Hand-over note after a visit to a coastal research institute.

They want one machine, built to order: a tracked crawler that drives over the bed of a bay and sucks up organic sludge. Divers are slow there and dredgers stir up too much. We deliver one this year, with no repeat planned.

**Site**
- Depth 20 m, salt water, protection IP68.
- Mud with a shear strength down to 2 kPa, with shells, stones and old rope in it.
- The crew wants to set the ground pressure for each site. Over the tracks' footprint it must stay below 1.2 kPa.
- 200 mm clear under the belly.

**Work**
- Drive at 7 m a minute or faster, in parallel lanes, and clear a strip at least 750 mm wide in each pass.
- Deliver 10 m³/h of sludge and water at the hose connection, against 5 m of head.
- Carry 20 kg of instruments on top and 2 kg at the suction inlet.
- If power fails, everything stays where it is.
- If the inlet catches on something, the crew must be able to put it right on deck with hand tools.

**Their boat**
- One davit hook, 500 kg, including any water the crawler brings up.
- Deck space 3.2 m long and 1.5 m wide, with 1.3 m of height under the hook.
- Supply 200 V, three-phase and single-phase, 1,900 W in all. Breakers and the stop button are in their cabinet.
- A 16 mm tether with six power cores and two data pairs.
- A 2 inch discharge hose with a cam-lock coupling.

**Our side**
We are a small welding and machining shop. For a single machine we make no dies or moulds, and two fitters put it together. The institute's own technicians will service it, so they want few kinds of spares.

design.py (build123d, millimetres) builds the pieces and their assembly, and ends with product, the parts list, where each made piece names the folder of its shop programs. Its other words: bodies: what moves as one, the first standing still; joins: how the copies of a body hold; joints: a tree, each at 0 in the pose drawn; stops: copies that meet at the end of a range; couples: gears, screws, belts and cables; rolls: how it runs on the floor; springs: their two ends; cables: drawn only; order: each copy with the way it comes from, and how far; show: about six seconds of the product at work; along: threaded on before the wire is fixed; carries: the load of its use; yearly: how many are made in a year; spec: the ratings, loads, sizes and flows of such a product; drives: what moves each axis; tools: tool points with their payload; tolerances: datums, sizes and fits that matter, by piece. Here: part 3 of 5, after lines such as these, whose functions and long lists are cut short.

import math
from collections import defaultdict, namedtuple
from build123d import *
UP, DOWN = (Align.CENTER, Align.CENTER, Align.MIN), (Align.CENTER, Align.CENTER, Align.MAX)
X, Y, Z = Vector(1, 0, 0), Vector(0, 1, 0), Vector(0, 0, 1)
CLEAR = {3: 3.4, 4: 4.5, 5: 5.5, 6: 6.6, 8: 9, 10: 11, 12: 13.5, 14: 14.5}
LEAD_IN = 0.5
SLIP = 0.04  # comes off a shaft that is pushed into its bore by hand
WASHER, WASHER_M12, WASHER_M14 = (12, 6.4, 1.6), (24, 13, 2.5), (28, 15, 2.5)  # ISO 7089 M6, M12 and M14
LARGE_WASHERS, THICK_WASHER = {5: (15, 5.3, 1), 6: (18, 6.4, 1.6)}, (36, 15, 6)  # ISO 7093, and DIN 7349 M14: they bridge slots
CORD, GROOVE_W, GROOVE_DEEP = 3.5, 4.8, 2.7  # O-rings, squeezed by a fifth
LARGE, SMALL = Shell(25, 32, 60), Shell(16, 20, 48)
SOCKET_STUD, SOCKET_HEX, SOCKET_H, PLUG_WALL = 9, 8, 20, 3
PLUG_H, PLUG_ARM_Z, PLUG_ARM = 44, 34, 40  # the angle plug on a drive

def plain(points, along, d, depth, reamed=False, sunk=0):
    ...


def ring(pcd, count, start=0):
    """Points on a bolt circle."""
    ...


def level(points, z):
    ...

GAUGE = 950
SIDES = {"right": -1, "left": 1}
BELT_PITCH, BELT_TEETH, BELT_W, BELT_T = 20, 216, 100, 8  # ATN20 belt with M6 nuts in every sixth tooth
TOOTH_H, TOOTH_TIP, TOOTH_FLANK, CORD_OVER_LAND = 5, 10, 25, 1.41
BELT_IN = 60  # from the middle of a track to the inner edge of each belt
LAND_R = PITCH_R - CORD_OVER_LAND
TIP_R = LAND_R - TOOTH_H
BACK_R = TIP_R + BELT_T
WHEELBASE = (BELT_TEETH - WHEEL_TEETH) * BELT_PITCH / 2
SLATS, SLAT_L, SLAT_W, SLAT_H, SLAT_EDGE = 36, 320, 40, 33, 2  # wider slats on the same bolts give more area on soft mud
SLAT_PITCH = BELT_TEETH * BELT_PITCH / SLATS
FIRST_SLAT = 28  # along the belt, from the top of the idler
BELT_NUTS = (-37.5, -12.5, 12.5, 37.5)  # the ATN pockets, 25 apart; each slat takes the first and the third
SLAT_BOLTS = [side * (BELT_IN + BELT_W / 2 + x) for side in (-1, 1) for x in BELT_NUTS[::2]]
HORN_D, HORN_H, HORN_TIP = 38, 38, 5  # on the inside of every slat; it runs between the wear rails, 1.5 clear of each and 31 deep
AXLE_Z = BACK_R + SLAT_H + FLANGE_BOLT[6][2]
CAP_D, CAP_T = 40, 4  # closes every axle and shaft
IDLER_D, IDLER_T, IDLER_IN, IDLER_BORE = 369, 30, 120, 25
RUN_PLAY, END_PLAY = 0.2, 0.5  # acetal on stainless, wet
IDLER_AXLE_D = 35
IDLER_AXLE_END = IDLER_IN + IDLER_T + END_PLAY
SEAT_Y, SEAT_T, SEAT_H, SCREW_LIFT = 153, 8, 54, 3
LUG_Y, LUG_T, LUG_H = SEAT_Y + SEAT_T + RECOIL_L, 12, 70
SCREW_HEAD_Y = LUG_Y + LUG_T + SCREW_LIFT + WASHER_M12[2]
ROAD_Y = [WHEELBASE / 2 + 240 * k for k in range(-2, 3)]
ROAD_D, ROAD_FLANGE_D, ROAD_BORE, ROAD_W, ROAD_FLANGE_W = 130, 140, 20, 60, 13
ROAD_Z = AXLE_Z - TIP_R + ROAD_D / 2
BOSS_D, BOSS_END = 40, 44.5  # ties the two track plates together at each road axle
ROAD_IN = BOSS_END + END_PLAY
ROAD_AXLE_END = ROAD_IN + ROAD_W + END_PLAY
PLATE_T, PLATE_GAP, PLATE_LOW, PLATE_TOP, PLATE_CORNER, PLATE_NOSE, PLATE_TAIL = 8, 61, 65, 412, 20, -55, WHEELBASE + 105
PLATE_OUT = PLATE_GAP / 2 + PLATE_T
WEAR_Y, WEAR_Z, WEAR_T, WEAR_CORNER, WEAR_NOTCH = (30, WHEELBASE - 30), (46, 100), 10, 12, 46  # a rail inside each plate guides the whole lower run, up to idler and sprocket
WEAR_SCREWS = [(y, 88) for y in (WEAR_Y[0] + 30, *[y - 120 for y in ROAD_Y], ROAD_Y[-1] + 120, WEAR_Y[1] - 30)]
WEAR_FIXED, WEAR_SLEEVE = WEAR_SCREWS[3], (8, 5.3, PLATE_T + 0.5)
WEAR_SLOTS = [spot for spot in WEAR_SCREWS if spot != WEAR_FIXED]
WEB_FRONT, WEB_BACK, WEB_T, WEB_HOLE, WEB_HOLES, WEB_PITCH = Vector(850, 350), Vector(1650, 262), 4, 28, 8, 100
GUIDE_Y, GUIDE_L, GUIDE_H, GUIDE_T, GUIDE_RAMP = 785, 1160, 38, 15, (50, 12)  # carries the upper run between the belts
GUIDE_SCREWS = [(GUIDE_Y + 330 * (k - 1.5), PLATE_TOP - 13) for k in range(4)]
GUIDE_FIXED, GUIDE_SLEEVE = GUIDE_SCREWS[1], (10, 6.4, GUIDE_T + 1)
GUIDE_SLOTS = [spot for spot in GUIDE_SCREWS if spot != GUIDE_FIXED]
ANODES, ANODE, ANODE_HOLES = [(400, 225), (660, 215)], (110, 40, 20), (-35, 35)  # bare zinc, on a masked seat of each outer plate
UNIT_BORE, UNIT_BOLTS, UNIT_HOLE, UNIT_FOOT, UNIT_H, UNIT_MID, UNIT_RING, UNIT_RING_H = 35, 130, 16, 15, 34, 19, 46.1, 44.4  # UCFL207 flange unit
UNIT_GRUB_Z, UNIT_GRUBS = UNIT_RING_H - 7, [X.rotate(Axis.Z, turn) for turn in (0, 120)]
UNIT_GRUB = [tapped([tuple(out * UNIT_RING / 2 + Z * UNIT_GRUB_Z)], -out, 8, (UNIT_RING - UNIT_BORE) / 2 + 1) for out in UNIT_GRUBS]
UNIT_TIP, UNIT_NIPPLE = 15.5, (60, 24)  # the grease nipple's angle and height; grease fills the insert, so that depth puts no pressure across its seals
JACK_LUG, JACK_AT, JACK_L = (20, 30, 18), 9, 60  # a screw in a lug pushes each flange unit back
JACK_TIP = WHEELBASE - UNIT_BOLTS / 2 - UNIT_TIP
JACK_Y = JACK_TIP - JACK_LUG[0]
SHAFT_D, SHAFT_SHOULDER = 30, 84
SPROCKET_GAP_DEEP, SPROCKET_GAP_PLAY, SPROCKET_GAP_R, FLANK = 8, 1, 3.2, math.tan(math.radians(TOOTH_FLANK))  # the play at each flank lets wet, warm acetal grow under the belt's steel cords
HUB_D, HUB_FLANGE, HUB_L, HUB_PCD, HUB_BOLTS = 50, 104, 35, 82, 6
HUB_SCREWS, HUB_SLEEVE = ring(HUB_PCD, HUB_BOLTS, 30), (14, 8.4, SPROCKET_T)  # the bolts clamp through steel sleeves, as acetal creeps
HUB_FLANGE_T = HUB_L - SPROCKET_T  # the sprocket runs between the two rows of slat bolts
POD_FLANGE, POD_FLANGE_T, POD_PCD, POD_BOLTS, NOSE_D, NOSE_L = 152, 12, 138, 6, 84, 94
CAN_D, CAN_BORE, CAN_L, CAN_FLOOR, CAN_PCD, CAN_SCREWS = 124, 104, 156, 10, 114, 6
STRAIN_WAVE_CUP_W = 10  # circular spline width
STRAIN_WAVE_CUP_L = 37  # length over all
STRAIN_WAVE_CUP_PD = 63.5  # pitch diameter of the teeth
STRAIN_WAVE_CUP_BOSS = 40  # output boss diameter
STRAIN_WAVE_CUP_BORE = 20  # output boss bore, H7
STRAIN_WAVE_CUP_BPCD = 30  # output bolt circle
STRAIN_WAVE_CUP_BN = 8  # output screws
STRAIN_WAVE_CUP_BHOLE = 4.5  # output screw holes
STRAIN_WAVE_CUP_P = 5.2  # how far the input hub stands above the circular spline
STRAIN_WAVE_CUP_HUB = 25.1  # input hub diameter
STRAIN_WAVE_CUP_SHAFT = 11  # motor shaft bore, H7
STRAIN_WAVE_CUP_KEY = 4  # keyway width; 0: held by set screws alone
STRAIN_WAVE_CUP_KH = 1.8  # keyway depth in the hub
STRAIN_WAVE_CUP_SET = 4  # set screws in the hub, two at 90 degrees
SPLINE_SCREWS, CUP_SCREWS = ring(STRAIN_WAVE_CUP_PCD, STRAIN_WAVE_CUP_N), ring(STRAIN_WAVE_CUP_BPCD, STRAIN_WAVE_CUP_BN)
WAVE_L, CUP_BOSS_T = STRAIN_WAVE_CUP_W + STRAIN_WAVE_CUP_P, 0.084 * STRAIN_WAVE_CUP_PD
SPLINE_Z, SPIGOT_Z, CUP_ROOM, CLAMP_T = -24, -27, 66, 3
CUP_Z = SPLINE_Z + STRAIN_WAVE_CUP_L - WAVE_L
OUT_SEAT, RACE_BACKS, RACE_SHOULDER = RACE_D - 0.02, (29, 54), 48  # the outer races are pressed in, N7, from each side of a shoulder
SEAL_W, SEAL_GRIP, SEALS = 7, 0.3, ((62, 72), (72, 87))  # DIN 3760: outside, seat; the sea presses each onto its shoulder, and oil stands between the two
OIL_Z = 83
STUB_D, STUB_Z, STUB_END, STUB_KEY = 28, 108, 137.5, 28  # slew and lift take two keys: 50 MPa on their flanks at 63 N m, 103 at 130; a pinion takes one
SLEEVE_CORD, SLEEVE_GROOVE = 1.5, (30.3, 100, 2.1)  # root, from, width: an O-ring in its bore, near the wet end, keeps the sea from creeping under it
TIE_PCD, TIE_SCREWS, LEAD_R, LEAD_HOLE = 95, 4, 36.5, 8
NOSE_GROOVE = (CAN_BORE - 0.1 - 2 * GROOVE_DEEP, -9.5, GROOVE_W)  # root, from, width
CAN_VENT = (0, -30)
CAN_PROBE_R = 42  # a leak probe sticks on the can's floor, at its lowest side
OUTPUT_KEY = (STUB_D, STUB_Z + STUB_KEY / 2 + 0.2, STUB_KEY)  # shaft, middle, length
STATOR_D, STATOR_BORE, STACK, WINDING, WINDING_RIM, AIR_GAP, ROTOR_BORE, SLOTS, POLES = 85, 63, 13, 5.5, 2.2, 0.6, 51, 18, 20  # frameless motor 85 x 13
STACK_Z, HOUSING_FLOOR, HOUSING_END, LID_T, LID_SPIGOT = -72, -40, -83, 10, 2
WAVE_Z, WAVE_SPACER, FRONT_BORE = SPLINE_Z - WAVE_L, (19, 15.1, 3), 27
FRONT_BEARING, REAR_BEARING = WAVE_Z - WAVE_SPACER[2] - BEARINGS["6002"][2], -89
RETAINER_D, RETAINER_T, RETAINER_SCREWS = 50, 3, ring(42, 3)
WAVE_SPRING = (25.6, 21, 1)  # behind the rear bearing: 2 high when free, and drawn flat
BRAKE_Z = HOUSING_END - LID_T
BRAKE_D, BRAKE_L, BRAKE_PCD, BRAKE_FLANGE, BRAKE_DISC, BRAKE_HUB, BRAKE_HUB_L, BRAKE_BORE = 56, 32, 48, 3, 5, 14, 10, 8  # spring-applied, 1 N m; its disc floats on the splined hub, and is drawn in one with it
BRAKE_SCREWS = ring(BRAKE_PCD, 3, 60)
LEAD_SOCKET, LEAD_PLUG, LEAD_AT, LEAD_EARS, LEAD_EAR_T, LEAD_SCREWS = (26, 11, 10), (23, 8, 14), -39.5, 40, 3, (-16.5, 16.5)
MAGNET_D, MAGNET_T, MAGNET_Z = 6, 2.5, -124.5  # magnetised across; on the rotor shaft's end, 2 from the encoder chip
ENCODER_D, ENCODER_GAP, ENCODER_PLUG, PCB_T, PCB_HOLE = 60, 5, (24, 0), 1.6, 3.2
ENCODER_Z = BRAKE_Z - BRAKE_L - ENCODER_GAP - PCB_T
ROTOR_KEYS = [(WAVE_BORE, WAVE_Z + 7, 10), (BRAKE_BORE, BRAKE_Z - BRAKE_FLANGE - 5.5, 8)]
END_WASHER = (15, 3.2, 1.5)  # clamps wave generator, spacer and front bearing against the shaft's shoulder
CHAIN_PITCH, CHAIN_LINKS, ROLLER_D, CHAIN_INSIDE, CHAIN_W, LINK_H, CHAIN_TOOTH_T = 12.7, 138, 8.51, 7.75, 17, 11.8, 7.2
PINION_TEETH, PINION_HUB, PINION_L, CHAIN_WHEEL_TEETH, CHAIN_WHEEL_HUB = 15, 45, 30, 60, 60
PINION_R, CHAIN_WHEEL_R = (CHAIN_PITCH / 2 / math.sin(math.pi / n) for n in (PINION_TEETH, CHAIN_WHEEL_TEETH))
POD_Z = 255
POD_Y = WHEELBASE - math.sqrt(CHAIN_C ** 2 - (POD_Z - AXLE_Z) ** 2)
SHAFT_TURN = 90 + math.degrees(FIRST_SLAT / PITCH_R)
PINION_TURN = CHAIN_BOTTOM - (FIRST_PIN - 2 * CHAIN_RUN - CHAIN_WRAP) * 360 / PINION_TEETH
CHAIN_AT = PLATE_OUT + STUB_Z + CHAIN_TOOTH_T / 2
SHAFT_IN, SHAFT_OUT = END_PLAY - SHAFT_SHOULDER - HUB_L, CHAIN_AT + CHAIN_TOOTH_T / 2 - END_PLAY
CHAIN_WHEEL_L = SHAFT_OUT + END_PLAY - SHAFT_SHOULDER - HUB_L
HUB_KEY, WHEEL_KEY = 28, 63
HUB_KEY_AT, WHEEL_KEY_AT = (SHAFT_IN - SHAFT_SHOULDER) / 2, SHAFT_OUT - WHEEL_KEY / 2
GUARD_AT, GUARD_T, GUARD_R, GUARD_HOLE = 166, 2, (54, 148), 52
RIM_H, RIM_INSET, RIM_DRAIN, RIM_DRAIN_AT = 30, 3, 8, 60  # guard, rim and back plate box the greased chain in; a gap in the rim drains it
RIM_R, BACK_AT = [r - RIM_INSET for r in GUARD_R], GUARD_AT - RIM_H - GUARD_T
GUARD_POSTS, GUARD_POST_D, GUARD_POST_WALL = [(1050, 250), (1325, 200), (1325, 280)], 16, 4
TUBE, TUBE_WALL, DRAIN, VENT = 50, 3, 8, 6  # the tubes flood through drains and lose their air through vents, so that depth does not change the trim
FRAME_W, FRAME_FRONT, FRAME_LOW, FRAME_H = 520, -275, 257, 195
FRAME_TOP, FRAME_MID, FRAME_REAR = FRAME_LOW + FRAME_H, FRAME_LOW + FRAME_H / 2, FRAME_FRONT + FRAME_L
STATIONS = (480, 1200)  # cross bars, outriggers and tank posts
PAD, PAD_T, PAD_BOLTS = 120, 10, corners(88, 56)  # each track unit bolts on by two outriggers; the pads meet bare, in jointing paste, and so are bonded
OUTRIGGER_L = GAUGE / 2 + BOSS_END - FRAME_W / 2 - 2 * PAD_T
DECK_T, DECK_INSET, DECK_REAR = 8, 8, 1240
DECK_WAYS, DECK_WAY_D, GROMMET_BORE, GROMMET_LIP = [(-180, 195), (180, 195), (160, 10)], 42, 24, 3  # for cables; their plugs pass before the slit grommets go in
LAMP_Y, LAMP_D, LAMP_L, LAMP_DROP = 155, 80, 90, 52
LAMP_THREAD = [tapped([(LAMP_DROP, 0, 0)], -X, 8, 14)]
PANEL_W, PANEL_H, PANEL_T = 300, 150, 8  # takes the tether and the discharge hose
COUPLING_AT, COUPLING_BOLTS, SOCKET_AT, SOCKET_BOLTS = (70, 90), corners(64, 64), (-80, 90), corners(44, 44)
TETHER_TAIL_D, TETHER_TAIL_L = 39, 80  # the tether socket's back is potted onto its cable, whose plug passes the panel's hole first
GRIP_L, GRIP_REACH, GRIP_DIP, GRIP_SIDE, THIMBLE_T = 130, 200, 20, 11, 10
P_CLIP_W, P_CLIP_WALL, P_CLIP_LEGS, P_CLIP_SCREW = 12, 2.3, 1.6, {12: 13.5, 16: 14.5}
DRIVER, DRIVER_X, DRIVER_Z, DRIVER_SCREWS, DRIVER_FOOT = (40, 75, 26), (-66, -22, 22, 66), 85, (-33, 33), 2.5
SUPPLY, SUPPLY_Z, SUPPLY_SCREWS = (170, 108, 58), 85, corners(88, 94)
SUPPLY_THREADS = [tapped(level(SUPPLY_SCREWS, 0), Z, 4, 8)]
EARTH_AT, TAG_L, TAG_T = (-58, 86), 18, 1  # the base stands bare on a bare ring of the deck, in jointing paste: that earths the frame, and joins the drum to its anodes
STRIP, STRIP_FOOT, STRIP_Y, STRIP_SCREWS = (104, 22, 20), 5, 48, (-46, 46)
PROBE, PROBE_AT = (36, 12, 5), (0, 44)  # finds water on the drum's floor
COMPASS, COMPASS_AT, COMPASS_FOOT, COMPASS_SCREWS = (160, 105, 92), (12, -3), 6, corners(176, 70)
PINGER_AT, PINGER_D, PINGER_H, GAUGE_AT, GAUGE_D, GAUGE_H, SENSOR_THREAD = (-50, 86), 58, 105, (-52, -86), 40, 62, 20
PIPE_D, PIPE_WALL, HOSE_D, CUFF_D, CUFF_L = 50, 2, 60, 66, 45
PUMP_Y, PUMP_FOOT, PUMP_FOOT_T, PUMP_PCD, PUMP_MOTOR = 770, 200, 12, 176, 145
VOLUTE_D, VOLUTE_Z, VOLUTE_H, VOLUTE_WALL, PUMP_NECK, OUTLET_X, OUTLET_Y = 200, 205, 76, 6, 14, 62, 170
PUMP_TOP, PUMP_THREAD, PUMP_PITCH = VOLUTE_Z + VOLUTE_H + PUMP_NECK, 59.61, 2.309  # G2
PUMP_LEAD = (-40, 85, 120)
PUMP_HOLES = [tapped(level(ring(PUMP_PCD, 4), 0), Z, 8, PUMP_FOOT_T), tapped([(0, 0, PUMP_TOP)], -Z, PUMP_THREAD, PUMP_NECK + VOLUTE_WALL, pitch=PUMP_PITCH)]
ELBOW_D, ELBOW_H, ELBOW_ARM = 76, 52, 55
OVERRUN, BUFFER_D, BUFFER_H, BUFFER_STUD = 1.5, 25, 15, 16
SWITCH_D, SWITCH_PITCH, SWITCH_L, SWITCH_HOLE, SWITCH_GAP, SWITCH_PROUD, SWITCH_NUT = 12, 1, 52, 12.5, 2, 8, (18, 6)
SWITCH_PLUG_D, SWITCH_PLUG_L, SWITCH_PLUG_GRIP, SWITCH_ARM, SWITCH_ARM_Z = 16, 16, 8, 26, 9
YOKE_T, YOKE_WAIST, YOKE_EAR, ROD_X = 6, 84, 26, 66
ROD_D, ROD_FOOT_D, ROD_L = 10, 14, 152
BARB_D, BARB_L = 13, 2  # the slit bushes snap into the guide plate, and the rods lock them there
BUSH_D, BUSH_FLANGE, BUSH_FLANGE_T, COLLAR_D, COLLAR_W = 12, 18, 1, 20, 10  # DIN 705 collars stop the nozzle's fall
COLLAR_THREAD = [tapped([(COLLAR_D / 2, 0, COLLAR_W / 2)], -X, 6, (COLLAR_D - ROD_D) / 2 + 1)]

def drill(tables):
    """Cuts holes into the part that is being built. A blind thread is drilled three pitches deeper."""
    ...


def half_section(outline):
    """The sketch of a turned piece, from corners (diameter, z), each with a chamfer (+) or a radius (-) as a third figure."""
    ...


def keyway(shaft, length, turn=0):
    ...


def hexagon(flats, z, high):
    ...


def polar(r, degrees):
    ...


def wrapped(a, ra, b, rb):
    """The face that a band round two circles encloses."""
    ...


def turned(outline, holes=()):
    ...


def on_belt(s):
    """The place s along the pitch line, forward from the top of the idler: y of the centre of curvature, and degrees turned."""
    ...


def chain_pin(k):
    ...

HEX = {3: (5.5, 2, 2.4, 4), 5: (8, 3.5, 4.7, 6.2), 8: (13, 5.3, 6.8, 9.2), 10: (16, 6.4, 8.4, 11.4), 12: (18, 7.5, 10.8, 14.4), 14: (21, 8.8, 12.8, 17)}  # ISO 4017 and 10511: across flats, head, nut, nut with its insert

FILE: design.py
def make_strain_wave_cup_flexspline():
    r, t = 0.4965 * STRAIN_WAVE_CUP_PD, 0.012 * STRAIN_WAVE_CUP_PD  # outside radius and wall of the cup
    low, b = STRAIN_WAVE_CUP_P + STRAIN_WAVE_CUP_W - STRAIN_WAVE_CUP_L, STRAIN_WAVE_CUP_BOSS / 2
    with BuildPart() as cup:
        with BuildSketch(Plane.XZ):
            with BuildLine():
                Polyline((0, low), (b, low), (b, low + t / 2), (r - 4 * t, low + t / 2), (r - t / 2, low + 4 * t), (r - t / 2, -t), (r, 0), (r, STRAIN_WAVE_CUP_W),
                         (r - 1.5 * t, STRAIN_WAVE_CUP_W), (r - 1.5 * t, -t), (r - 1.5 * t, low + 4.5 * t), (r - 4.5 * t, low + 1.5 * t), (b, low + 1.5 * t), (b, low + 7 * t), (0, low + 7 * t), close=True)
            make_face()
        revolve(axis=Axis.Z)
        Hole(STRAIN_WAVE_CUP_BORE / 2)
        with PolarLocations(STRAIN_WAVE_CUP_BPCD / 2, STRAIN_WAVE_CUP_BN):
            Hole(STRAIN_WAVE_CUP_BHOLE / 2)
    return cup.part


def make_strain_wave_cup_wave_generator():
    ball, mid = 0.07 * STRAIN_WAVE_CUP_PD, 0.41 * STRAIN_WAVE_CUP_PD  # balls of the thin bearing and their circle; its ellipse (a few tenths) isn't drawn
    up = (Align.CENTER, Align.CENTER, Align.MAX)
    with BuildPart() as plug:
        with Locations((0, 0, STRAIN_WAVE_CUP_W - 0.3)):
            Cylinder(0.475 * STRAIN_WAVE_CUP_PD, STRAIN_WAVE_CUP_W - 0.3, align=up)
        with BuildSketch(Plane.XY.offset(STRAIN_WAVE_CUP_W)):  # gap between the races, where the balls show
            Circle(mid + 0.4 * ball)
            Circle(mid - 0.4 * ball, mode=Mode.SUBTRACT)
        extrude(amount=-STRAIN_WAVE_CUP_W / 2, mode=Mode.SUBTRACT)
        with Locations((0, 0, STRAIN_WAVE_CUP_W / 2)):
            with PolarLocations(mid, 23):
                Sphere(ball / 2)
        with Locations((0, 0, STRAIN_WAVE_CUP_W + STRAIN_WAVE_CUP_P)):
            Cylinder(STRAIN_WAVE_CUP_HUB / 2, STRAIN_WAVE_CUP_W + STRAIN_WAVE_CUP_P, align=up)
            Hole(STRAIN_WAVE_CUP_SHAFT / 2)
            if STRAIN_WAVE_CUP_KEY:
                with Locations((0, STRAIN_WAVE_CUP_SHAFT / 4 + STRAIN_WAVE_CUP_KH / 2, 0)):
                    Box(STRAIN_WAVE_CUP_KEY, STRAIN_WAVE_CUP_SHAFT / 2 + STRAIN_WAVE_CUP_KH, 3 * (STRAIN_WAVE_CUP_W + STRAIN_WAVE_CUP_P), mode=Mode.SUBTRACT)
        with Locations(Location((0, -STRAIN_WAVE_CUP_HUB / 4, STRAIN_WAVE_CUP_W + STRAIN_WAVE_CUP_P / 2), (90, 0, 0)), Location((STRAIN_WAVE_CUP_HUB / 4, 0, STRAIN_WAVE_CUP_W + STRAIN_WAVE_CUP_P / 2), (0, 90, 0))):
            Cylinder(STRAIN_WAVE_CUP_SET / 2, STRAIN_WAVE_CUP_HUB / 2, mode=Mode.SUBTRACT)
    return plug.part


def make_stator():
    with BuildPart() as stator:
        Cylinder(STATOR_D / 2, STACK, align=UP)
        Hole(STATOR_BORE / 2)
        with PolarLocations(STATOR_BORE / 2, SLOTS):
            Box(2.4, 1.2, STACK, align=UP, mode=Mode.SUBTRACT)
    return stator.part


def make_windings():
    with BuildPart() as windings:
        for z in (-WINDING, STACK):
            with BuildSketch(Plane.XY.offset(z)):
                Circle(STATOR_D / 2 - WINDING_RIM)
                Circle(STATOR_BORE / 2 + 1.3, mode=Mode.SUBTRACT)
            extrude(amount=WINDING)
    return windings.part


def make_rotor():
    outside = STATOR_BORE / 2 - AIR_GAP
    with BuildPart() as rotor:
        with BuildSketch(Plane.XY.offset(-2)):
            Circle(outside)
            Circle(ROTOR_BORE / 2, mode=Mode.SUBTRACT)
            with PolarLocations(outside, POLES):
                Rectangle(5, 0.5, mode=Mode.SUBTRACT)
        extrude(amount=STACK + 4)
    return rotor.part


def make_brake():
    room, disc = BRAKE_PCD - 6, -BRAKE_FLANGE - BRAKE_DISC
    return turned([(BRAKE_HUB + 1, -BRAKE_L), (BRAKE_D, -BRAKE_L, LEAD_IN), (BRAKE_D, 0), (BRAKE_HUB + 1, 0), (BRAKE_HUB + 1, -BRAKE_FLANGE), (room, -BRAKE_FLANGE), (room, disc), (BRAKE_HUB + 1, disc)],
                  [plain(level(BRAKE_SCREWS, 0), -Z, PCB_HOLE, BRAKE_L)])


def make_brake_disc():
    disc, top, low = BRAKE_PCD - 8, -BRAKE_FLANGE, -BRAKE_FLANGE - BRAKE_DISC
    with BuildPart() as brake_disc:
        revolve(half_section([(BRAKE_BORE, top - BRAKE_HUB_L), (BRAKE_HUB, top - BRAKE_HUB_L), (BRAKE_HUB, low + 0.1), (disc, low + 0.1), (disc, top - 0.1), (BRAKE_HUB, top - 0.1), (BRAKE_HUB, top), (BRAKE_BORE, top)]), Axis.Z)
        keyway(BRAKE_BORE, BRAKE_HUB_L)
    return brake_disc.part


def make_socket(shell):
    with BuildPart() as socket:
        revolve(half_section([(0, -SOCKET_STUD), (shell.thread, -SOCKET_STUD), (shell.thread, 0), (shell.d, 0), (shell.d, SOCKET_H), (0, SOCKET_H)]), Axis.Z)
        hexagon(shell.d + 1, 0, SOCKET_HEX)
    return socket.part


def plug_outline(d, body):
    """The locking sleeve over a socket of that diameter, and the moulded body behind it."""
    sleeve = d + 2 * PLUG_WALL
    return [(d, SOCKET_HEX), (sleeve, SOCKET_HEX, 1), (sleeve, SOCKET_H + PLUG_WALL, 1), (d, SOCKET_H + PLUG_WALL), *body, (0, SOCKET_H), (d, SOCKET_H)]


def make_straight_plug(shell):
    """In its socket's frame."""
    return turned(plug_outline(shell.d, [(shell.d, 2 * SOCKET_H - 5), (0.6 * shell.d, shell.plug_h), (0, shell.plug_h)]))


def make_lead_socket():
    with BuildPart() as socket:
        Box(*LEAD_SOCKET, align=UP)
        Box(LEAD_EARS, LEAD_SOCKET[1], LEAD_EAR_T, align=UP)
        with Locations((0, 0, LEAD_EAR_T)):
            Box(*LEAD_PLUG, align=UP, mode=Mode.SUBTRACT)
        with Locations(*[(x, 0) for x in LEAD_SCREWS]):
            Hole(CLEAR[3] / 2)
    return socket.part


def make_lead_plug():
    with BuildPart() as plug:
        Box(*LEAD_PLUG, align=UP)
        chamfer(plug.edges().group_by(Axis.Z)[0], LEAD_IN)
    return plug.part


def make_buffer():
    return turned([(0, -BUFFER_STUD), (8, -BUFFER_STUD, 0.6), (8, 0), (BUFFER_D, 0), (BUFFER_D, BUFFER_H, -2), (0, BUFFER_H)])


def make_home_switch():
    """Its sensing face is at z = 0, and looks along +z; its tail is an M12 plug."""
    return turned([(0, -SWITCH_L), (SWITCH_D, -SWITCH_L, LEAD_IN), (SWITCH_D, 0, LEAD_IN), (0, 0)])


def make_switch_plug():
    """It stands on the switch's tail at z = 0; the cable leaves along +x."""
    with BuildPart() as plug:
        revolve(half_section([(SWITCH_D, -SWITCH_PLUG_GRIP), (SWITCH_PLUG_D, -SWITCH_PLUG_GRIP, LEAD_IN), (SWITCH_PLUG_D, SWITCH_PLUG_L, -3), (0, SWITCH_PLUG_L), (0, 0), (SWITCH_D, 0)]), Axis.Z)
        with Locations(Plane((0, 0, SWITCH_ARM_Z), z_dir=X)):
            Cone(5, 4, SWITCH_ARM, align=UP)
    return plug.part


def make_drive_plug():
    """In its socket's frame; the cable leaves along +x."""
    with BuildPart() as plug:
        revolve(half_section(plug_outline(LARGE.d, [(LARGE.d, PLUG_H, -4), (0, PLUG_H)])), Axis.Z)
        with Locations(Plane((0, 0, PLUG_ARM_Z), z_dir=X)):
            Cone(9, 7.5, PLUG_ARM, align=UP)
    return plug.part


def make_p_clip(d):
    """The cable runs along y, and the screw stands on +x; band and lining as one."""
    with BuildPart() as clip:
        with BuildSketch(Plane.XZ):
            with Locations((0, d / 2 + P_CLIP_WALL)):
                Circle(d / 2 + P_CLIP_WALL)
                Circle(d / 2, mode=Mode.SUBTRACT)
            Rectangle(P_CLIP_SCREW[d] + 6, P_CLIP_LEGS, align=(Align.MIN, Align.MIN))
        extrude(amount=P_CLIP_W / 2, both=True)
        with Locations((P_CLIP_SCREW[d], 0, 0)):
            Cylinder(2.65, P_CLIP_LEGS, align=UP, mode=Mode.SUBTRACT)
    return clip.part


def make_tube_plug(size, wall):
    """Its three ribs are drawn as they sit in the tube."""
    bore = size - 2 * wall
    with BuildPart() as plug:
        with BuildSketch():
            RectangleRounded(size, size, 3)
        extrude(amount=4)
        chamfer(plug.edges().group_by(Axis.Z)[-1], 1.5)
        Box(bore - 3, bore - 3, 13, align=DOWN)
        with Locations(*[(0, 0, -z) for z in (3, 7, 11)]):
            Box(bore, bore, 1)
        Box(bore - 6, bore - 6, 13, align=DOWN, mode=Mode.SUBTRACT)
    return plug.part


def make_tether_grip():
    """The stocking lies along +z; its rope runs back to a solid thimble."""
    with BuildPart() as grip:
        revolve(half_section([(16, 0), (24, 0, 1), (24, 20), (19, 20), (19, GRIP_L), (16, GRIP_L)]), Axis.Z)
        with Locations((-GRIP_SIDE, 0, 10)):
            Cylinder(2.5, GRIP_REACH, align=DOWN)
        with Locations(Plane((-GRIP_SIDE, 0, -GRIP_REACH), z_dir=X)):
            Cylinder(14, THIMBLE_T)
            Cylinder(CLEAR[10] / 2, THIMBLE_T, mode=Mode.SUBTRACT)
    return grip.part


def make_belt():
    def point(s, r):
        y, turn = on_belt(s)
        return Vector(y, 0) + polar(r, 90 + turn)

    root = TOOTH_TIP / 2 + TOOTH_H * FLANK
    tooth = ((-root, LAND_R + 0.02), (-TOOTH_TIP / 2, TIP_R), (TOOTH_TIP / 2, TIP_R), (root, LAND_R + 0.02))
    with BuildPart() as belt:
        with BuildSketch(Plane.YZ):
            with Locations((WHEELBASE / 2, 0)):
                SlotCenterToCenter(WHEELBASE, 2 * BACK_R)
            Polygon(*[point(FIRST_SLAT + k * BELT_PITCH + s, r) for k in range(BELT_TEETH) for s, r in tooth], align=None, mode=Mode.SUBTRACT)
        extrude(amount=BELT_W / 2, both=True)
        with Locations(*belt_nuts()):
            Cylinder(3, BELT_T + 0.2, align=DOWN, mode=Mode.SUBTRACT)
    return belt.part


def slat_seats():
    return [Pos(0, y, 0) * Rot(turn, 0, 0) * Pos(0, 0, BACK_R) for y, turn in (on_belt(FIRST_SLAT + k * SLAT_PITCH) for k in range(SLATS))]


def belt_nuts():
    return [seat * Pos(x, 0, 0) for seat in slat_seats() for x in BELT_NUTS]


def make_chain():
    small, large = (POD_Y, POD_Z), (WHEELBASE, AXLE_Z)
    with BuildPart() as chain:
        with BuildSketch(Plane.YZ.offset(CHAIN_INSIDE / 2), Plane.YZ.offset(-CHAIN_W / 2)):  # the links' plates run as two bands
            add(wrapped(small, PINION_R + LINK_H / 2, large, CHAIN_WHEEL_R + LINK_H / 2))
            add(wrapped(small, PINION_R - LINK_H / 2, large, CHAIN_WHEEL_R - LINK_H / 2), mode=Mode.SUBTRACT)
        extrude(amount=(CHAIN_W - CHAIN_INSIDE) / 2, dir=X)
        with Locations(*[Plane((0, pin.X, pin.Y), z_dir=X) for pin in map(chain_pin, range(CHAIN_LINKS))]):
            Cylinder(ROLLER_D / 2, CHAIN_INSIDE)
    return chain.part


def chain_sprocket(teeth, r, hub, length, bore, keyways=(0,)):
    """The teeth stand on z = 0, the hub above them."""
    seat = ROLLER_D / 2 + 0.1
    with BuildPart() as sprocket:
        with BuildSketch():
            Circle(r + 2.5)
            with PolarLocations(r, teeth):
                add(wrapped((0, 0), seat, (5, 0), seat + 1.8), mode=Mode.SUBTRACT)
        extrude(amount=CHAIN_TOOTH_T)
        Cylinder(hub / 2, length, align=UP)
        Hole(bore / 2)
        for turn in keyways:
            keyway(bore, length, turn)
    return sprocket.part


def make_pinion():
    return chain_sprocket(PINION_TEETH, PINION_R, PINION_HUB, PINION_L, STUB_D)


def make_chain_wheel():
    return chain_sprocket(CHAIN_WHEEL_TEETH, CHAIN_WHEEL_R, CHAIN_WHEEL_HUB, CHAIN_WHEEL_L, SHAFT_D, (0, 180))


def make_flange_unit():
    with BuildPart() as unit:
        with BuildSketch():
            for way in (-1, 1):
                add(wrapped((0, 0), 45, (way * UNIT_BOLTS / 2, 0), UNIT_TIP))
        extrude(amount=UNIT_FOOT)
        Cylinder(42, UNIT_H, align=UP)
        with Locations(Plane((0, 0, UNIT_NIPPLE[1]), z_dir=polar(1, UNIT_NIPPLE[0]))):
            Cylinder(4, 47, align=UP)
            Cylinder(3, 56, align=UP)
        Hole(UNIT_RING / 2 + 0.05)
        with Locations((0, 0, UNIT_MID)):
            Cylinder(UNIT_RING / 2 + 4.05, 14.1, mode=Mode.SUBTRACT)
        with Locations((0, 0, UNIT_MID + 10)):
            Cylinder(36, UNIT_H, align=UP, mode=Mode.SUBTRACT)
        with Locations(*ring(UNIT_BOLTS, 2)):
            Hole(UNIT_HOLE / 2)
    return unit.part


def make_flange_unit_ring():
    low, high = UNIT_MID - 7, UNIT_MID + 7
    return turned([(UNIT_BORE, 1.5), (UNIT_RING, 1.5), (UNIT_RING, low), (UNIT_RING + 8, low), (UNIT_RING + 8, high), (UNIT_RING, high), (UNIT_RING, UNIT_RING_H), (UNIT_BORE, UNIT_RING_H)], UNIT_GRUB)


def make_anode():
    with BuildPart() as anode:
        with BuildSketch():
            SlotOverall(*ANODE[:2])
        extrude(amount=ANODE[2])
        fillet(anode.edges().group_by(Axis.Z)[-1], 6)
        with Locations(*[(x, 0) for x in ANODE_HOLES]):
            Hole(CLEAR[6] / 2)
    return anode.part


def make_screw_plug(thread, length, collar, flats, high):
    with BuildPart() as plug:  # DIN 910
        Cylinder(thread / 2, length, align=DOWN)
        Cylinder(collar / 2, 4, align=UP)
        hexagon(flats, 4, high - 4)
    return plug.part


def make_eye_bolt():
    with BuildPart() as eye:  # DIN 580 M20
        Cylinder(10, 30, align=DOWN)
        Cone(20, 13, 13, align=UP)
        with Locations((0, 0, 36.5)):
            Torus(28, 8, rotation=(90, 0, 0))
    return eye.part


def make_grommet():
    top, rim, barb = DECK_T + GROMMET_LIP, DECK_WAY_D + 2 * GROMMET_LIP, DECK_WAY_D + 1.6
    return turned([(GROMMET_BORE, -GROMMET_LIP, -1), (DECK_WAY_D - 2, -GROMMET_LIP), (barb, 0), (DECK_WAY_D, 0), (DECK_WAY_D, DECK_T), (rim, DECK_T), (rim, top, -2), (GROMMET_BORE, top, -1)])


def make_ring_tag():
    with BuildPart() as tag:
        Cylinder(5, TAG_T, align=UP)
        Box(TAG_L, 5, TAG_T, align=(Align.MIN, Align.CENTER, Align.MIN))
        with Locations((TAG_L - 4, 0, 2.5)):
            Cylinder(2.5, 8, rotation=(0, 90, 0))
        Hole(CLEAR[5] / 2)
    return tag.part


def make_lamp():
    """Shines along +z; its post stands on +x."""
    with BuildPart() as lamp:
        revolve(half_section([(0, -LAMP_L / 2), (LAMP_D - 6, -LAMP_L / 2, -22), (LAMP_D - 6, LAMP_L / 2 - 18), (LAMP_D, LAMP_L / 2 - 18), (LAMP_D, LAMP_L / 2, -4), (LAMP_D - 16, LAMP_L / 2), (LAMP_D - 16, LAMP_L / 2 - 3), (0, LAMP_L / 2 - 3)]), Axis.Z)
        Cylinder(11, LAMP_DROP, rotation=(0, 90, 0), align=UP)
        drill(LAMP_THREAD)
    return lamp.part


def make_compass():
    with BuildPart() as compass:
        with BuildSketch():
            RectangleRounded(*COMPASS[:2], 16)
        extrude(amount=COMPASS[2])
        fillet(compass.edges().group_by(Axis.Z)[-1], 8)
        with BuildSketch():
            RectangleRounded(COMPASS[0] + 32, COMPASS[1] - 10, 12)
            with Locations(*COMPASS_SCREWS):
                Circle(CLEAR[5] / 2, mode=Mode.SUBTRACT)
        extrude(amount=COMPASS_FOOT)
    return compass.part


def lid_sensor(d, high):
    return turned([(0, -12), (SENSOR_THREAD, -12), (SENSOR_THREAD, 0), (d - 8, 0), (d - 8, 12), (d, 12, 2), (d, high, -10), (0, high)])


def make_pinger():
    return lid_sensor(PINGER_D, PINGER_H)


def make_depth_gauge():
    return lid_sensor(GAUGE_D, GAUGE_H)


def make_driver():
    with BuildPart() as driver:
        Box(*DRIVER[:2], DRIVER_FOOT, align=UP)
        Box(DRIVER[0], DRIVER[1] - 18, DRIVER[2] - 6, align=UP)
        with Locations((0, 0, DRIVER[2] - 6)), GridLocations(7.5, 0, 6, 1):  # cooling fins
            Box(2, DRIVER[1] - 18, 6, align=UP)
        with Locations(*[(0, y) for y in DRIVER_SCREWS]):
            Hole(CLEAR[3] / 2)
    return driver.part


def make_supply():
    with BuildPart() as supply:
        Box(*SUPPLY, align=UP)
        with Locations((0, 0, SUPPLY[2])), GridLocations(12, 0, 12, 1):  # cooling ribs
            Box(6, SUPPLY[1] - 20, 4, align=DOWN, mode=Mode.SUBTRACT)
        drill(SUPPLY_THREADS)
    return supply.part


def make_terminal_strip():
    with BuildPart() as strip:
        Box(*STRIP[:2], STRIP_FOOT, align=UP)
        with GridLocations(10, 0, 8, 1):
            Box(9, *STRIP[1:], align=UP)
        with Locations(*[(x, 0) for x in STRIP_SCREWS]):
            Hole(CLEAR[3] / 2)
    return strip.part


def make_leak_probe():
    with BuildPart() as probe:
        with BuildSketch():
            SlotOverall(*PROBE[:2])
        extrude(amount=PROBE[2])
    return probe.part


def make_pump():
    bore, middle = PIPE_D - 2 * PIPE_WALL, VOLUTE_Z + VOLUTE_H / 2
    with BuildPart() as pump:
        revolve(half_section([(0, 0), (PUMP_FOOT, 0), (PUMP_FOOT, PUMP_FOOT_T, 2), (PUMP_MOTOR, PUMP_FOOT_T), (PUMP_MOTOR, VOLUTE_Z), (VOLUTE_D, VOLUTE_Z, -12), (VOLUTE_D, VOLUTE_Z + VOLUTE_H, -20),
                              (ELBOW_D, VOLUTE_Z + VOLUTE_H), (ELBOW_D, PUMP_TOP), (0, PUMP_TOP)]), Axis.Z)
        with Locations(Plane((OUTLET_X, 0, middle), z_dir=Y)):
            Cylinder(PIPE_D / 2, OUTLET_Y, align=UP)
            Cylinder(bore / 2, OUTLET_Y, align=UP, mode=Mode.SUBTRACT)
        with Locations(Plane((PUMP_LEAD[0], 0, PUMP_LEAD[2]), z_dir=Y)):
            Cylinder(12, PUMP_LEAD[1], align=UP)
        with Locations((0, 0, middle)):
            Cylinder(VOLUTE_D / 2 - 2 * VOLUTE_WALL, VOLUTE_H - 2 * VOLUTE_WALL, mode=Mode.SUBTRACT)
            Cylinder(10.05, 100, align=DOWN, mode=Mode.SUBTRACT)
        drill(PUMP_HOLES)
    return pump.part


def make_impeller():
    disc = VOLUTE_Z + VOLUTE_WALL + 1
    with BuildPart() as impeller:  # a vortex wheel, which leaves 37 mm free under the inlet
        with Locations((0, 0, disc)):
            Cylinder(10, 68, align=DOWN)
            Cylinder(65, 5, align=UP)
            Cylinder(16, 22, align=UP)
            with PolarLocations(38, 6):
                Box(50, 5, 26, rotation=(0, 0, 18), align=UP)
    return impeller.part


def make_elbow():
    """Screws down into the pump; its hose tail points to -y."""
    bore = PIPE_D - 2 * PIPE_WALL
    with BuildPart() as elbow:
        Cylinder(PUMP_THREAD / 2, 18, align=DOWN)
        Cylinder(ELBOW_D / 2, ELBOW_H + ELBOW_D / 2, align=UP)
        fillet(elbow.edges().group_by(Axis.Z)[-1], 10)
        with Locations(Plane((0, 0, ELBOW_H), z_dir=-Y)):
            Cylinder(PIPE_D / 2 + 2, ELBOW_ARM, align=UP)
            Cylinder(PIPE_D / 2, ELBOW_ARM + CUFF_L, align=UP)
            Cylinder(bore / 2, ELBOW_ARM + CUFF_L, align=UP, mode=Mode.SUBTRACT)
        with Locations((0, 0, -18)):
            Cylinder(bore / 2 + 1, ELBOW_H + 18 + PIPE_D / 2, align=UP, mode=Mode.SUBTRACT)
    return elbow.part


def make_hose_cuff():
    return turned([(PIPE_D, 0), (HOSE_D, 0), (HOSE_D, 10), (CUFF_D, 10), (CUFF_D, 32), (HOSE_D, 32), (HOSE_D, CUFF_L), (PIPE_D, CUFF_L)])


def flanged(outline, bolts):
    """A fitting with a square flange on z = 0."""
    with BuildPart() as fitting:
        with BuildSketch():
            RectangleRounded(2 * bolts[-1][0] + 16, 2 * bolts[-1][1] + 16, 6)
            Circle(outline[0][0] / 2 + 1, mode=Mode.SUBTRACT)
            with Locations(*bolts):
                Circle(CLEAR[6] / 2, mode=Mode.SUBTRACT)
        extrude(amount=8)
        revolve(half_section(outline), Axis.Z)
    return fitting.part


def make_hose_coupling():
    bore, tail = PIPE_D - 2 * PIPE_WALL, -PANEL_T - 10 - CUFF_L
    return flanged([(bore, tail), (PIPE_D, tail), (PIPE_D, -PANEL_T), (HOSE_D, -PANEL_T), (HOSE_D, 8), (63, 8), (63, 28), (55, 33), (55, 39), (63, 44), (63, 56, 2), (bore, 56)], COUPLING_BOLTS)


def make_tether_socket():
    return flanged([(0, -TETHER_TAIL_L), (22, -TETHER_TAIL_L), (TETHER_TAIL_D, -TETHER_TAIL_L / 2), (TETHER_TAIL_D, 0), (36, 0), (36, 30), (0, 30)], SOCKET_BOLTS)


def make_tether_plug():
    return turned([(36, 0), (46, 0, 1), (46, 30, 2), (34, 30), (34, 60), (22, 100), (0, 100), (0, 18), (36, 18)])


def make_bush():
    top = YOKE_T + BUSH_FLANGE_T
    with BuildPart() as bush:
        revolve(half_section([(ROD_D, -BARB_L), (BUSH_D - 0.4, -BARB_L), (BARB_D, 0), (BUSH_D, 0), (BUSH_D, YOKE_T), (BUSH_FLANGE, YOKE_T), (BUSH_FLANGE, top), (ROD_D, top)]), Axis.Z)
        Box(3.2, BUSH_FLANGE, 3 * top, align=(Align.CENTER, Align.MAX, Align.CENTER), mode=Mode.SUBTRACT)
    return bush.part


def make_collar():
    return turned([(ROD_D, 0), (COLLAR_D, 0, LEAD_IN), (COLLAR_D, COLLAR_W, LEAD_IN), (ROD_D, COLLAR_W)], COLLAR_THREAD)


# ================================================================ where each copy goes, in the order of assembly
PLACES, BODIES, JOINS, ORDER = defaultdict(list), defaultdict(list, frame=[]), [], []


def facing(origin, z, x=None):
    return Location(Plane(origin, x_dir=x, z_dir=z))


def way(place, local=Z):
    """A direction of that place, in the crawler's frame."""
    return Vector((place * Pos(local)).position) - place.position


def at(place, x=0, y=0, z=0):
    return list((place * Pos(x, y, z)).position)


def name(piece, places, body="frame"):
    first = len(PLACES[piece])
    PLACES[piece] += places
    names = [f"{piece}-{first + k + 1}" for k in range(len(places))]
    BODIES[body] += names
    return names


def step(steps, names, source=None, travel=60, **how):
    steps.append({"put": names, **({"from": [round(v, 6) for v in source], "travel": travel} if source else {}), **how})
    return names


def fit(steps, piece, places, source=None, travel=60, body="frame", **how):
    """Copies that come in together from one side."""
    return step(steps, name(piece, places, body), source, travel, **how)


def screw(steps, piece, places, body="frame", travel=None):
    """Screws, nuts, caps and plugs, which come in along their own axis."""
    length = piece.rpartition("x")[2]
    return fit(steps, piece, places, way(places[0]), travel or (int(length) if length.isdigit() else 20) + 3, body)


def join(kind, these, those):
    JOINS.extend([a, b, kind] for a in these for b in those)


def group(title, steps):
    ORDER.append({"group": title, "steps": steps})
    return ["@" + title]


def spots(place, points, z=0, flip=False):
    return [place * Pos(x, y, z) * Rot(180 * flip, 0, 0) for x, y in points]


def fit_cap(steps, place, body="frame", shaft=()):
    screw(steps, "Axle cap", place, body)
    join("glue", shaft, screw(steps, "Bolt M8x20", [p * Pos(0, 0, CAP_T) for p in place], body))  # threadlocker


def washered(steps, piece, seats, body="frame"):
    screw(steps, "Washer M6", seats, body)
    screw(steps, piece, [p * Pos(0, 0, WASHER[2]) for p in seats], body)


def fit_anodes(steps, seats, body="frame"):
    screw(steps, "Anode", seats, body)
    washered(steps, "Cap screw M6x30", [seat * Pos(x, 0, ANODE[2]) for seat in seats for x in ANODE_HOLES], body)


def fit_bond(steps, seat, body):
    """One end of a bonding wire, on a bare spot."""
    screw(steps, "Bonding eye", [seat], body)
    screw(steps, "Cap screw M5x8", [seat * Pos(0, 0, TAG_T)], body)


def fit_switch(steps, face, holder, body):
    """A home switch, pushed tail first through a holder of that thickness; its cable is plugged on last."""
    screw(steps, "Home switch", [face], body, SWITCH_L)
    screw(steps, "Switch nut", [face * Pos(0, 0, -SWITCH_PROUD)], body, SWITCH_PROUD + 2)
    screw(steps, "Switch nut", spots(face, [(0, 0)], -SWITCH_PROUD - holder, True), body, SWITCH_L - SWITCH_PROUD - holder + 2)
    fit(steps, "Switch plug", spots(face, [(0, 0)], -SWITCH_L, True), body=body, path=[list(-(SWITCH_PLUG_GRIP + 2) * way(face)), list(60 * way(face, X))])


def fit_bearing(steps, size, place, source, fixed, moving, travel=70):
    inner, outer = name(f"Bearing {size} inner ring", [place], moving), name(f"Bearing {size} outer ring", [place], fixed)
    step(steps, inner + outer, source, travel)
    return inner, outer

def build_drive(title, case, out, fixed, moving):
    """One sealed drive, built on the bench. case and out are the frames of its housing and of its output shaft."""
    rotor_body, front, rear = f"{title} rotor", way(case), -way(case)
    on = lambda place, z: [place * Pos(0, 0, z)]
    reducer = lambda place: [place * facing((0, 0, SPLINE_Z), -Z, Y)]
    own = lambda piece: f"Lift {piece.lower()}" if title == "lift" else piece

    s = []
    rotor_shaft = fit(s, "Rotor shaft", [case], body=rotor_body)
    rotor = fit(s, "Motor rotor", on(case, STACK_Z), rear, 70, rotor_body)
    join("glue", rotor_shaft, rotor)
    fit(s, "Bearing retainer", on(case, FRONT_BEARING - RETAINER_T), front, 40, fixed)
    for size, z, source in (("6002", FRONT_BEARING, front), ("6000", REAR_BEARING, rear)):
        join("press", rotor_shaft, fit_bearing(s, size, case * Pos(0, 0, z), source, fixed, rotor_body)[0])
    rotor_group = group(f"{title} rotor set", s)

    s = []
    housing = fit(s, "Motor housing", [case], body=fixed)
    stator = name("Motor stator", on(case, STACK_Z), fixed)
    step(s, stator + name("Motor windings", on(case, STACK_Z), fixed), rear, 40)
    join("glue", housing, stator)
    step(s, rotor_group, rear, 70)
    screw(s, "Cap screw M3x14", spots(case, RETAINER_SCREWS, HOUSING_FLOOR), fixed)
    fit(s, "Wave spring", on(case, REAR_BEARING - WAVE_SPRING[2]), rear, 40, fixed)
    fit(s, "Motor lid", [case], rear, 50, fixed)
    lead = case * facing((0, LEAD_AT, BRAKE_Z), -Z, X)
    lead_socket = screw(s, "Lead socket", [lead], fixed)
    screw(s, "Cap screw M3x8", spots(lead, [(x, 0) for x in LEAD_SCREWS], LEAD_EAR_T), fixed)
    fit(s, "Key 2x8", on(case, ROTOR_KEYS[1][1]), way(case, X), 10, rotor_body)
    brake, disc = name("Brake", on(case, BRAKE_Z), fixed), name("Brake disc", on(case, BRAKE_Z), rotor_body)
    step(s, brake + disc, rear, 40)
    join("glue", rotor_shaft, disc + fit(s, "Encoder magnet", on(case, MAGNET_Z - MAGNET_T), rear, 10, rotor_body))
    fit(s, "Spacer M3x5", spots(case, BRAKE_SCREWS, ENCODER_Z + PCB_T), rear, 10, fixed)
    fit(s, "Encoder board", on(case, ENCODER_Z), rear, 15, fixed)
    screw(s, "Cap screw M3x45", spots(case, BRAKE_SCREWS, ENCODER_Z, True), fixed)
    fit(s, "Generator spacer", on(case, WAVE_Z - WAVE_SPACER[2]), front, 25, rotor_body)
    fit(s, "Key 4x10", on(case, ROTOR_KEYS[0][1]), way(case, X), 8, rotor_body)
    wave = fit(s, own("Wave generator"), reducer(case), front, 25, rotor_body)
    screw(s, "End washer", on(case, SPLINE_Z), rotor_body)
    join("glue", rotor_shaft, screw(s, "Cap screw M3x8", on(case, SPLINE_Z + END_WASHER[2]), rotor_body))  # threadlocker
    motor_group = group(f"{title} motor", s)

    s = []  # the cones are pressed onto the shaft, and the cups into the nose
    cups = spots(case, [(0, 0)], RACE_BACKS[0], True) + on(case, RACE_BACKS[1])
    shaft = fit(s, "Output shaft", [out], body=moving)
    join("press", shaft, fit(s, "Bearing 32006 cone", cups[:1], front, STUB_END, moving))
    fit(s, "Cone spacer", [out], front, STUB_END, moving)
    shaft_group = group(f"{title} output set", s)

    s = []
    sleeve = fit(s, "Seal sleeve", [out], body=moving)
    fit(s, "Sleeve O-ring", on(out, SLEEVE_GROOVE[1] + SLEEVE_GROOVE[2] / 2), front, 12, moving)
    sleeve_group = group(f"{title} sleeve", s)

    s = []  # the socket is screwed into the loose can, so that its pigtail turns freely
    can = fit(s, "Lift can" if title == "lift" else "Drive can", [case], body=fixed)
    socket = spots(case, [(LEAD_R, 0)], -CAN_L, True)
    screw(s, "Drive socket", socket, fixed)
    screw(s, "Vent plug", spots(case, [CAN_VENT], -CAN_L, True), fixed)
    probe = case * Rot(0, 0, 0 if title == "lift" else 90) * Pos(0, CAN_PROBE_R, CAN_FLOOR - CAN_L)
    join("glue", can, screw(s, "Leak probe", [probe], fixed, CAN_L))
    can_group = group(f"{title} can", s)

    s = []
    nose = fit(s, "Drive nose", [case], body=fixed)
    for cup in cups:
        join("press", nose, screw(s, "Bearing 32006 cup", [cup], fixed, 60))
    step(s, shaft_group, rear, 170)
    join("press", shaft, fit(s, "Bearing 32006 cone", cups[1:], front, 90, moving))
    step(s, sleeve_group, front, 70)  # over taped keyways, which spares the O-ring
    join("glue", shaft, sleeve)  # retaining compound
    for outside, z in SEALS:
        join("press", nose, fit(s, f"Shaft seal {outside}", on(case, z), front, 70, fixed))
    join("press", sleeve, fit(s, "Excluder", [out], front, 55, moving))
    join("glue", nose, screw(s, "Set screw M6x8", [case * facing((NOSE_D / 2, 0, OIL_Z), X)], fixed))  # oil plug, set in thread sealant
    flexspline = fit(s, own("Flexspline"), reducer(out), rear, 40, moving)
    join("glue", shaft, flexspline)  # retaining compound between the faces, beside eight screws of class 12.9
    fit(s, "Clamp ring", on(out, CUP_Z - CUP_BOSS_T - CLAMP_T), rear, 30, moving)
    screw(s, "Cap screw M4x16", spots(out, CUP_SCREWS, CUP_Z - CUP_BOSS_T - CLAMP_T, True), moving)
    fit(s, own("Circular spline"), reducer(case), rear, 20, fixed)
    screw(s, "Cap screw M4x16", spots(case, SPLINE_SCREWS, SPLINE_Z - STRAIN_WAVE_CUP_W, True), fixed)
    step(s, motor_group, rear, 30)
    screw(s, "Cap screw M4x75", spots(case, ring(TIE_PCD, TIE_SCREWS, 45), BRAKE_Z, True), fixed)
    fit(s, "Drive O-ring", on(case, NOSE_GROOVE[1] + GROOVE_W / 2), rear, 140, fixed)
    join("press", lead_socket, screw(s, "Lead plug", [lead * Pos(0, 0, LEAD_EAR_T)], fixed))
    step(s, can_group, rear, 150)
    screw(s, "Cap screw M5x20", spots(case, ring(CAN_PCD, CAN_SCREWS, 30), POD_FLANGE_T), fixed)
    for turn in (0,) if title in SIDES else (0, 180):
        key = out * Rot(0, 0, turn) * Pos((STUB_D - SHAFT_D) / 2, 0, OUTPUT_KEY[1])
        fit(s, f"Key 8x{STUB_KEY}", [key], way(key, X), 10, moving)
    return {"group": group(f"{title} drive", s), "case": case, "shaft": shaft, "probe": probe, "plug": socket[0] * Rot(0, 0, 180 * (title == "lift")), "fixed": fixed, "moving": moving, "motor": stator + rotor, "reducer": wave + flexspline}


def mount_drive(steps, drive):
    step(steps, drive["group"], way(drive["case"]), CAN_L + 50)
    screw(steps, "Cap screw M6x20", spots(drive["case"], ring(POD_PCD, POD_BOLTS), POD_FLANGE_T), drive["fixed"], STUB_END + 20)


def build_track(side, sign):
    """One track unit; w runs outward from its middle."""
    outward = sign * X
    place = lambda w, y=0, z=0: Pos(sign * (GAUGE / 2 + w), y, z)
    axis = lambda w, y, z, out=1, turn=0: facing((sign * (GAUGE / 2 + w), y, z), out * outward, (0, *list(polar(1, turn))[:2]))
    shaft_at = lambda w, out=1: axis(w, WHEELBASE, AXLE_Z, out, SHAFT_TURN)
    lengthwise = lambda y, toward=Y: [place(0) * facing((0, y, AXLE_Z), toward, X)]
    track, pinion_body, carriage, tensioner = f"{side} track", f"{side} pinion", f"{side} take-up", f"{side} tension screw"
    drive = build_drive(side, axis(PLATE_OUT, POD_Y, POD_Z, turn=90), axis(PLATE_OUT, POD_Y, POD_Z, turn=PINION_TURN), "frame", pinion_body)

    sprockets, sprocket_groups = [], []
    for out in (-1, 1):
        s, seat = [], shaft_at(out * SHAFT_SHOULDER, out)
        fit(s, "Sprocket hub", [seat], body=track)
        sprockets += fit(s, "Sprocket", [seat * Pos(0, 0, HUB_FLANGE_T)], way(seat), 40, track)
        screw(s, "Sleeve M8x25", spots(seat, HUB_SCREWS, HUB_FLANGE_T), track)
        screw(s, "Flange bolt M8x35", spots(seat, HUB_SCREWS, HUB_L), track)
        sprocket_groups.append(group(f"{side} sprocket {'inner' if out < 0 else 'outer'}", s))

    s = []
    join("weld", fit(s, "Chain guard", [place(GUARD_AT + GUARD_T / 2)]), fit(s, "Guard rim", [place(GUARD_AT - RIM_H / 2)], -outward, 20))
    guard_group = group(f"{side} guard", s)

    runs, slat_groups = defaultdict(list), []
    for seat in slat_seats():
        runs[tuple(round(v, 3) for v in way(seat))].append(place(0, 0, AXLE_Z) * seat)
    for k, seats in enumerate(runs.values()):
        s = []
        fit(s, "Slat", seats)
        screw(s, "Guide horn", [seat * Rot(180, 0, 0) for seat in seats])
        screw(s, "Flange bolt M6x60", [seat * Pos(0, 0, SLAT_H) for seat in seats])
        slat_groups.append(group(f"{side} slats {k + 1}", s))

    s = []
    inner = fit(s, "Track plate", [place(PLATE_T / 2 - PLATE_OUT)])
    bosses = fit(s, "Axle boss", [axis(0, y, ROAD_Z, turn=-90) for y in ROAD_Y], outward, 100)
    outriggers = fit(s, "Outrigger", [place(BOSS_END - OUTRIGGER_L / 2, y, FRAME_MID) for y in STATIONS], -outward, 100)
    lug = fit(s, "Tension lug", lengthwise(LUG_Y), outward, 30)
    slope = math.degrees(math.atan2(WEB_BACK.Y - WEB_FRONT.Y, WEB_BACK.X - WEB_FRONT.X))
    web = fit(s, "Track web", [place(0, *list((WEB_FRONT + WEB_BACK) / 2)[:2]) * Rot(slope, 0, 0)], outward, 30)
    outer = fit(s, "Track plate", [place(PLATE_OUT - PLATE_T / 2)], outward, 30)
    join("weld", inner + outer, bosses + outriggers + lug + web)
    for outrigger, pad in zip(outriggers, fit(s, "Pad", [facing((sign * (FRAME_W / 2 + PAD_T), y, FRAME_MID), outward, Y) for y in STATIONS], -outward, 30)):
        join("weld", [outrigger], [pad])
    for out, plate in zip((-1, 1), (inner, outer)):
        join("weld", plate, screw(s, "Jack lug", [axis(out * PLATE_OUT, JACK_Y, AXLE_Z, out)]))

    for outrigger, y in zip(outriggers, STATIONS):
        join("press", [outrigger], screw(s, f"Tube plug {TUBE}", [axis(BOSS_END, y, FRAME_MID)]))
    fit(s, "Road axle", [axis(0, y, ROAD_Z) for y in ROAD_Y], outward, 200)
    screw(s, "Set screw M8x10", [place(0) * facing((0, y, ROAD_Z - (ROAD_BORE - SLIP) / 2 - 10), -Z) for y in ROAD_Y])
    block = fit(s, "Tension block", [place(0, 0, AXLE_Z)], Z, 120, carriage)
    idler_axle = fit(s, "Idler axle", [axis(0, 0, AXLE_Z)], outward, 250, carriage)
    screw(s, "Set screw M8x12", [place(0, 0, AXLE_Z + (IDLER_AXLE_D - SLIP) / 2 + 12)], carriage)
    spring_seat = fit(s, "Spring seat", lengthwise(SEAT_Y), outward, 90, f"{side} recoil")
    spring = fit(s, "Recoil spring", lengthwise(SEAT_Y + SEAT_T), Z, 210)
    nuts = [fit(s, "Nut M12", lengthwise(SEAT_Y - k * HEX[12][2], -Y), Z, 150, tensioner)[0] for k in range(2)]  # jammed against each other
    screw(s, "Spring sleeve", lengthwise(SEAT_Y + SEAT_T + END_PLAY), tensioner, 105)
    screw(s, "Washer M12", lengthwise(SCREW_HEAD_Y - WASHER_M12[2]), tensioner)
    bolt = screw(s, "Bolt M12x200", lengthwise(SCREW_HEAD_Y), tensioner)

    rings = []
    for out in (-1, 1):
        rail = place(out * (PLATE_GAP - WEAR_T) / 2)
        fit(s, "Wear rail", [rail if out * sign > 0 else rail * Pos(0, sum(WEAR_Y), 0) * Rot(0, 0, 180)], -Z, 70)
        fit(s, "Countersunk screw M5x30", [axis(out * (PLATE_GAP / 2 - WEAR_T), y, z, -out) for y, z in WEAR_SCREWS], path=[list(-31 * out * outward), [0, 0, -60]])
        screw(s, "Sleeve M5x8.5", [axis(out * PLATE_GAP / 2, y, z, out) for y, z in WEAR_SLOTS])
        seats = [axis(out * (PLATE_GAP / 2 + (WEAR_SLEEVE[2] if spot in WEAR_SLOTS else PLATE_T)), *spot, out) for spot in WEAR_SCREWS]
        screw(s, "Large washer M5", seats)
        screw(s, "Lock nut M5", [seat * Pos(0, 0, LARGE_WASHERS[5][2]) for seat in seats])
        seat = axis(out * PLATE_OUT, WHEELBASE, AXLE_Z, out)
        rings.append(axis(out * PLATE_OUT, WHEELBASE, AXLE_Z, out, 90))
        step(s, name("Flange unit", [seat]) + name("Flange unit ring", rings[-1:], track), way(seat), 30)
        fit(s, "Thick washer M14", spots(seat, ring(UNIT_BOLTS, 2), -PLATE_T, True), -Z, 90)  # washers and nuts are held up from below
        fit(s, "Lock nut M14", spots(seat, ring(UNIT_BOLTS, 2), -PLATE_T - THICK_WASHER[2], True), -Z, 90)
        screw(s, "Washer M14", spots(seat, ring(UNIT_BOLTS, 2), UNIT_FOOT))
        screw(s, "Bolt M14x55", spots(seat, ring(UNIT_BOLTS, 2), UNIT_FOOT + WASHER_M14[2]))
        jack = lambda y: [place(out * (PLATE_OUT + JACK_AT)) * facing((0, y, AXLE_Z), -Y, Z)]
        screw(s, "Lock nut M8", jack(JACK_Y - JACK_LUG[0] / 2))
        screw(s, "Bolt M8x60", jack(JACK_TIP - JACK_L))
    shaft = fit(s, "Drive shaft", [shaft_at(0)], outward, 260, track)
    for insert in rings:
        for out in UNIT_GRUBS:
            screw(s, "Set screw M8x8", [insert * facing(out * ((UNIT_BORE - 0.02) / 2 + 8) + Z * UNIT_GRUB_Z, out)], track, 9)
    for middle, length in ((HUB_KEY_AT, HUB_KEY), (WHEEL_KEY_AT, WHEEL_KEY)):
        for turn in (0, 180):
            key = shaft_at(middle) * Rot(0, 0, turn)
            fit(s, f"Key 8x{length}", [key], way(key, X), 15, track)

    mount_drive(s, drive)
    fit_anodes(s, [axis(PLATE_OUT, y, z, turn=90) for y, z in ANODES])
    wheels, idlers = [], []
    for out, half, sprocket_group in zip((-1, 1), ("inner", "outer"), sprocket_groups):
        fit(s, "Guide strip", [place(out * (PLATE_OUT + GUIDE_T / 2))], out * outward, 30)
        screw(s, "Sleeve M6x16", [axis(out * PLATE_OUT, y, z, out) for y, z in GUIDE_SLOTS])
        seats = [axis(out * (PLATE_OUT + (GUIDE_SLEEVE[2] if spot in GUIDE_SLOTS else GUIDE_T)), *spot, out) for spot in GUIDE_SCREWS]
        screw(s, "Large washer M6", seats)
        screw(s, "Cap screw M6x25", [seat * Pos(0, 0, LARGE_WASHERS[6][2]) for seat in seats])
        row = [(f"{side} {half} road wheel {k + 1}", y) for k, y in enumerate(ROAD_Y)]
        copies = [name("Road wheel", [axis(out * ROAD_IN, y, ROAD_Z, out)], body)[0] for body, y in row]
        step(s, copies, out * outward, 70)
        wheels.append([(body, copy, at(place(out * ROAD_IN, y, ROAD_Z))) for (body, y), copy in zip(row, copies)])
        fit_cap(s, [axis(out * ROAD_AXLE_END, y, ROAD_Z, out) for y in ROAD_Y])
        body = f"{side} {half} idler"
        idlers.append((body, fit(s, "Idler", [axis(out * IDLER_IN, 0, AXLE_Z, out)], out * outward, 40, body)[0], at(place(out * IDLER_IN, 0, AXLE_Z))))
        fit_cap(s, [axis(out * IDLER_AXLE_END, 0, AXLE_Z, out)], carriage)
        step(s, sprocket_group, out * outward, 90)
    fit_cap(s, [shaft_at(SHAFT_IN - END_PLAY, -1)], track, shaft)
    fit(s, "Guard post", [axis(PLATE_OUT, y, z) for y, z in GUARD_POSTS], outward, 140)
    fit(s, "Guard back", [place(BACK_AT + GUARD_T / 2)], outward, 50)
    chain_wheel = fit(s, "Chain wheel", [shaft_at(SHAFT_OUT + END_PLAY, -1)], outward, 50, track)
    fit_cap(s, [shaft_at(SHAFT_OUT + END_PLAY)], track, shaft)
    pinion = fit(s, "Pinion", [axis(PLATE_OUT + STUB_Z, POD_Y, POD_Z, turn=PINION_TURN)], outward, 40, pinion_body)
    fit_cap(s, [axis(PLATE_OUT + STUB_Z + PINION_L, POD_Y, POD_Z)], pinion_body, drive["shaft"])
    chain = fit(s, "Chain", [place(CHAIN_AT)], in_place="wound")  # closed by its joining link
    fit(s, "Guard spacer", [axis(GUARD_AT - RIM_H, y, z) for y, z in GUARD_POSTS], outward, 40)
    step(s, guard_group, outward, 60)
    washered(s, "Cap screw M6x140", [axis(GUARD_AT + GUARD_T, y, z) for y, z in GUARD_POSTS])

    belts = fit(s, "Track belt", [place(out * (BELT_IN + BELT_W / 2), 0, AXLE_Z) for out in (-1, 1)], in_place="wound")  # endless: slid on from outside with the idlers drawn back
    for seats, slat_group in zip(runs.values(), slat_groups):
        step(s, slat_group, way(seats[0]), HORN_H + 10)
        screw(s, "Flange bolt M6x40", [seat * Pos(x, 0, SLAT_H) for seat in seats for x in SLAT_BOLTS])
    return {"group": group(f"{side} track unit", s), "drive": drive, "sprockets": sprockets, "belts": belts, "idlers": idlers, "wheels": wheels, "chain": chain[0], "chain wheels": pinion + chain_wheel,
            "screw": block + bolt, "taut": [idlers[0][1], belts[0]], "slack": idler_axle + outer, "recoiled": spring_seat + outer, "lock": nuts[:1] + spring_seat, "spring": spring[0]}
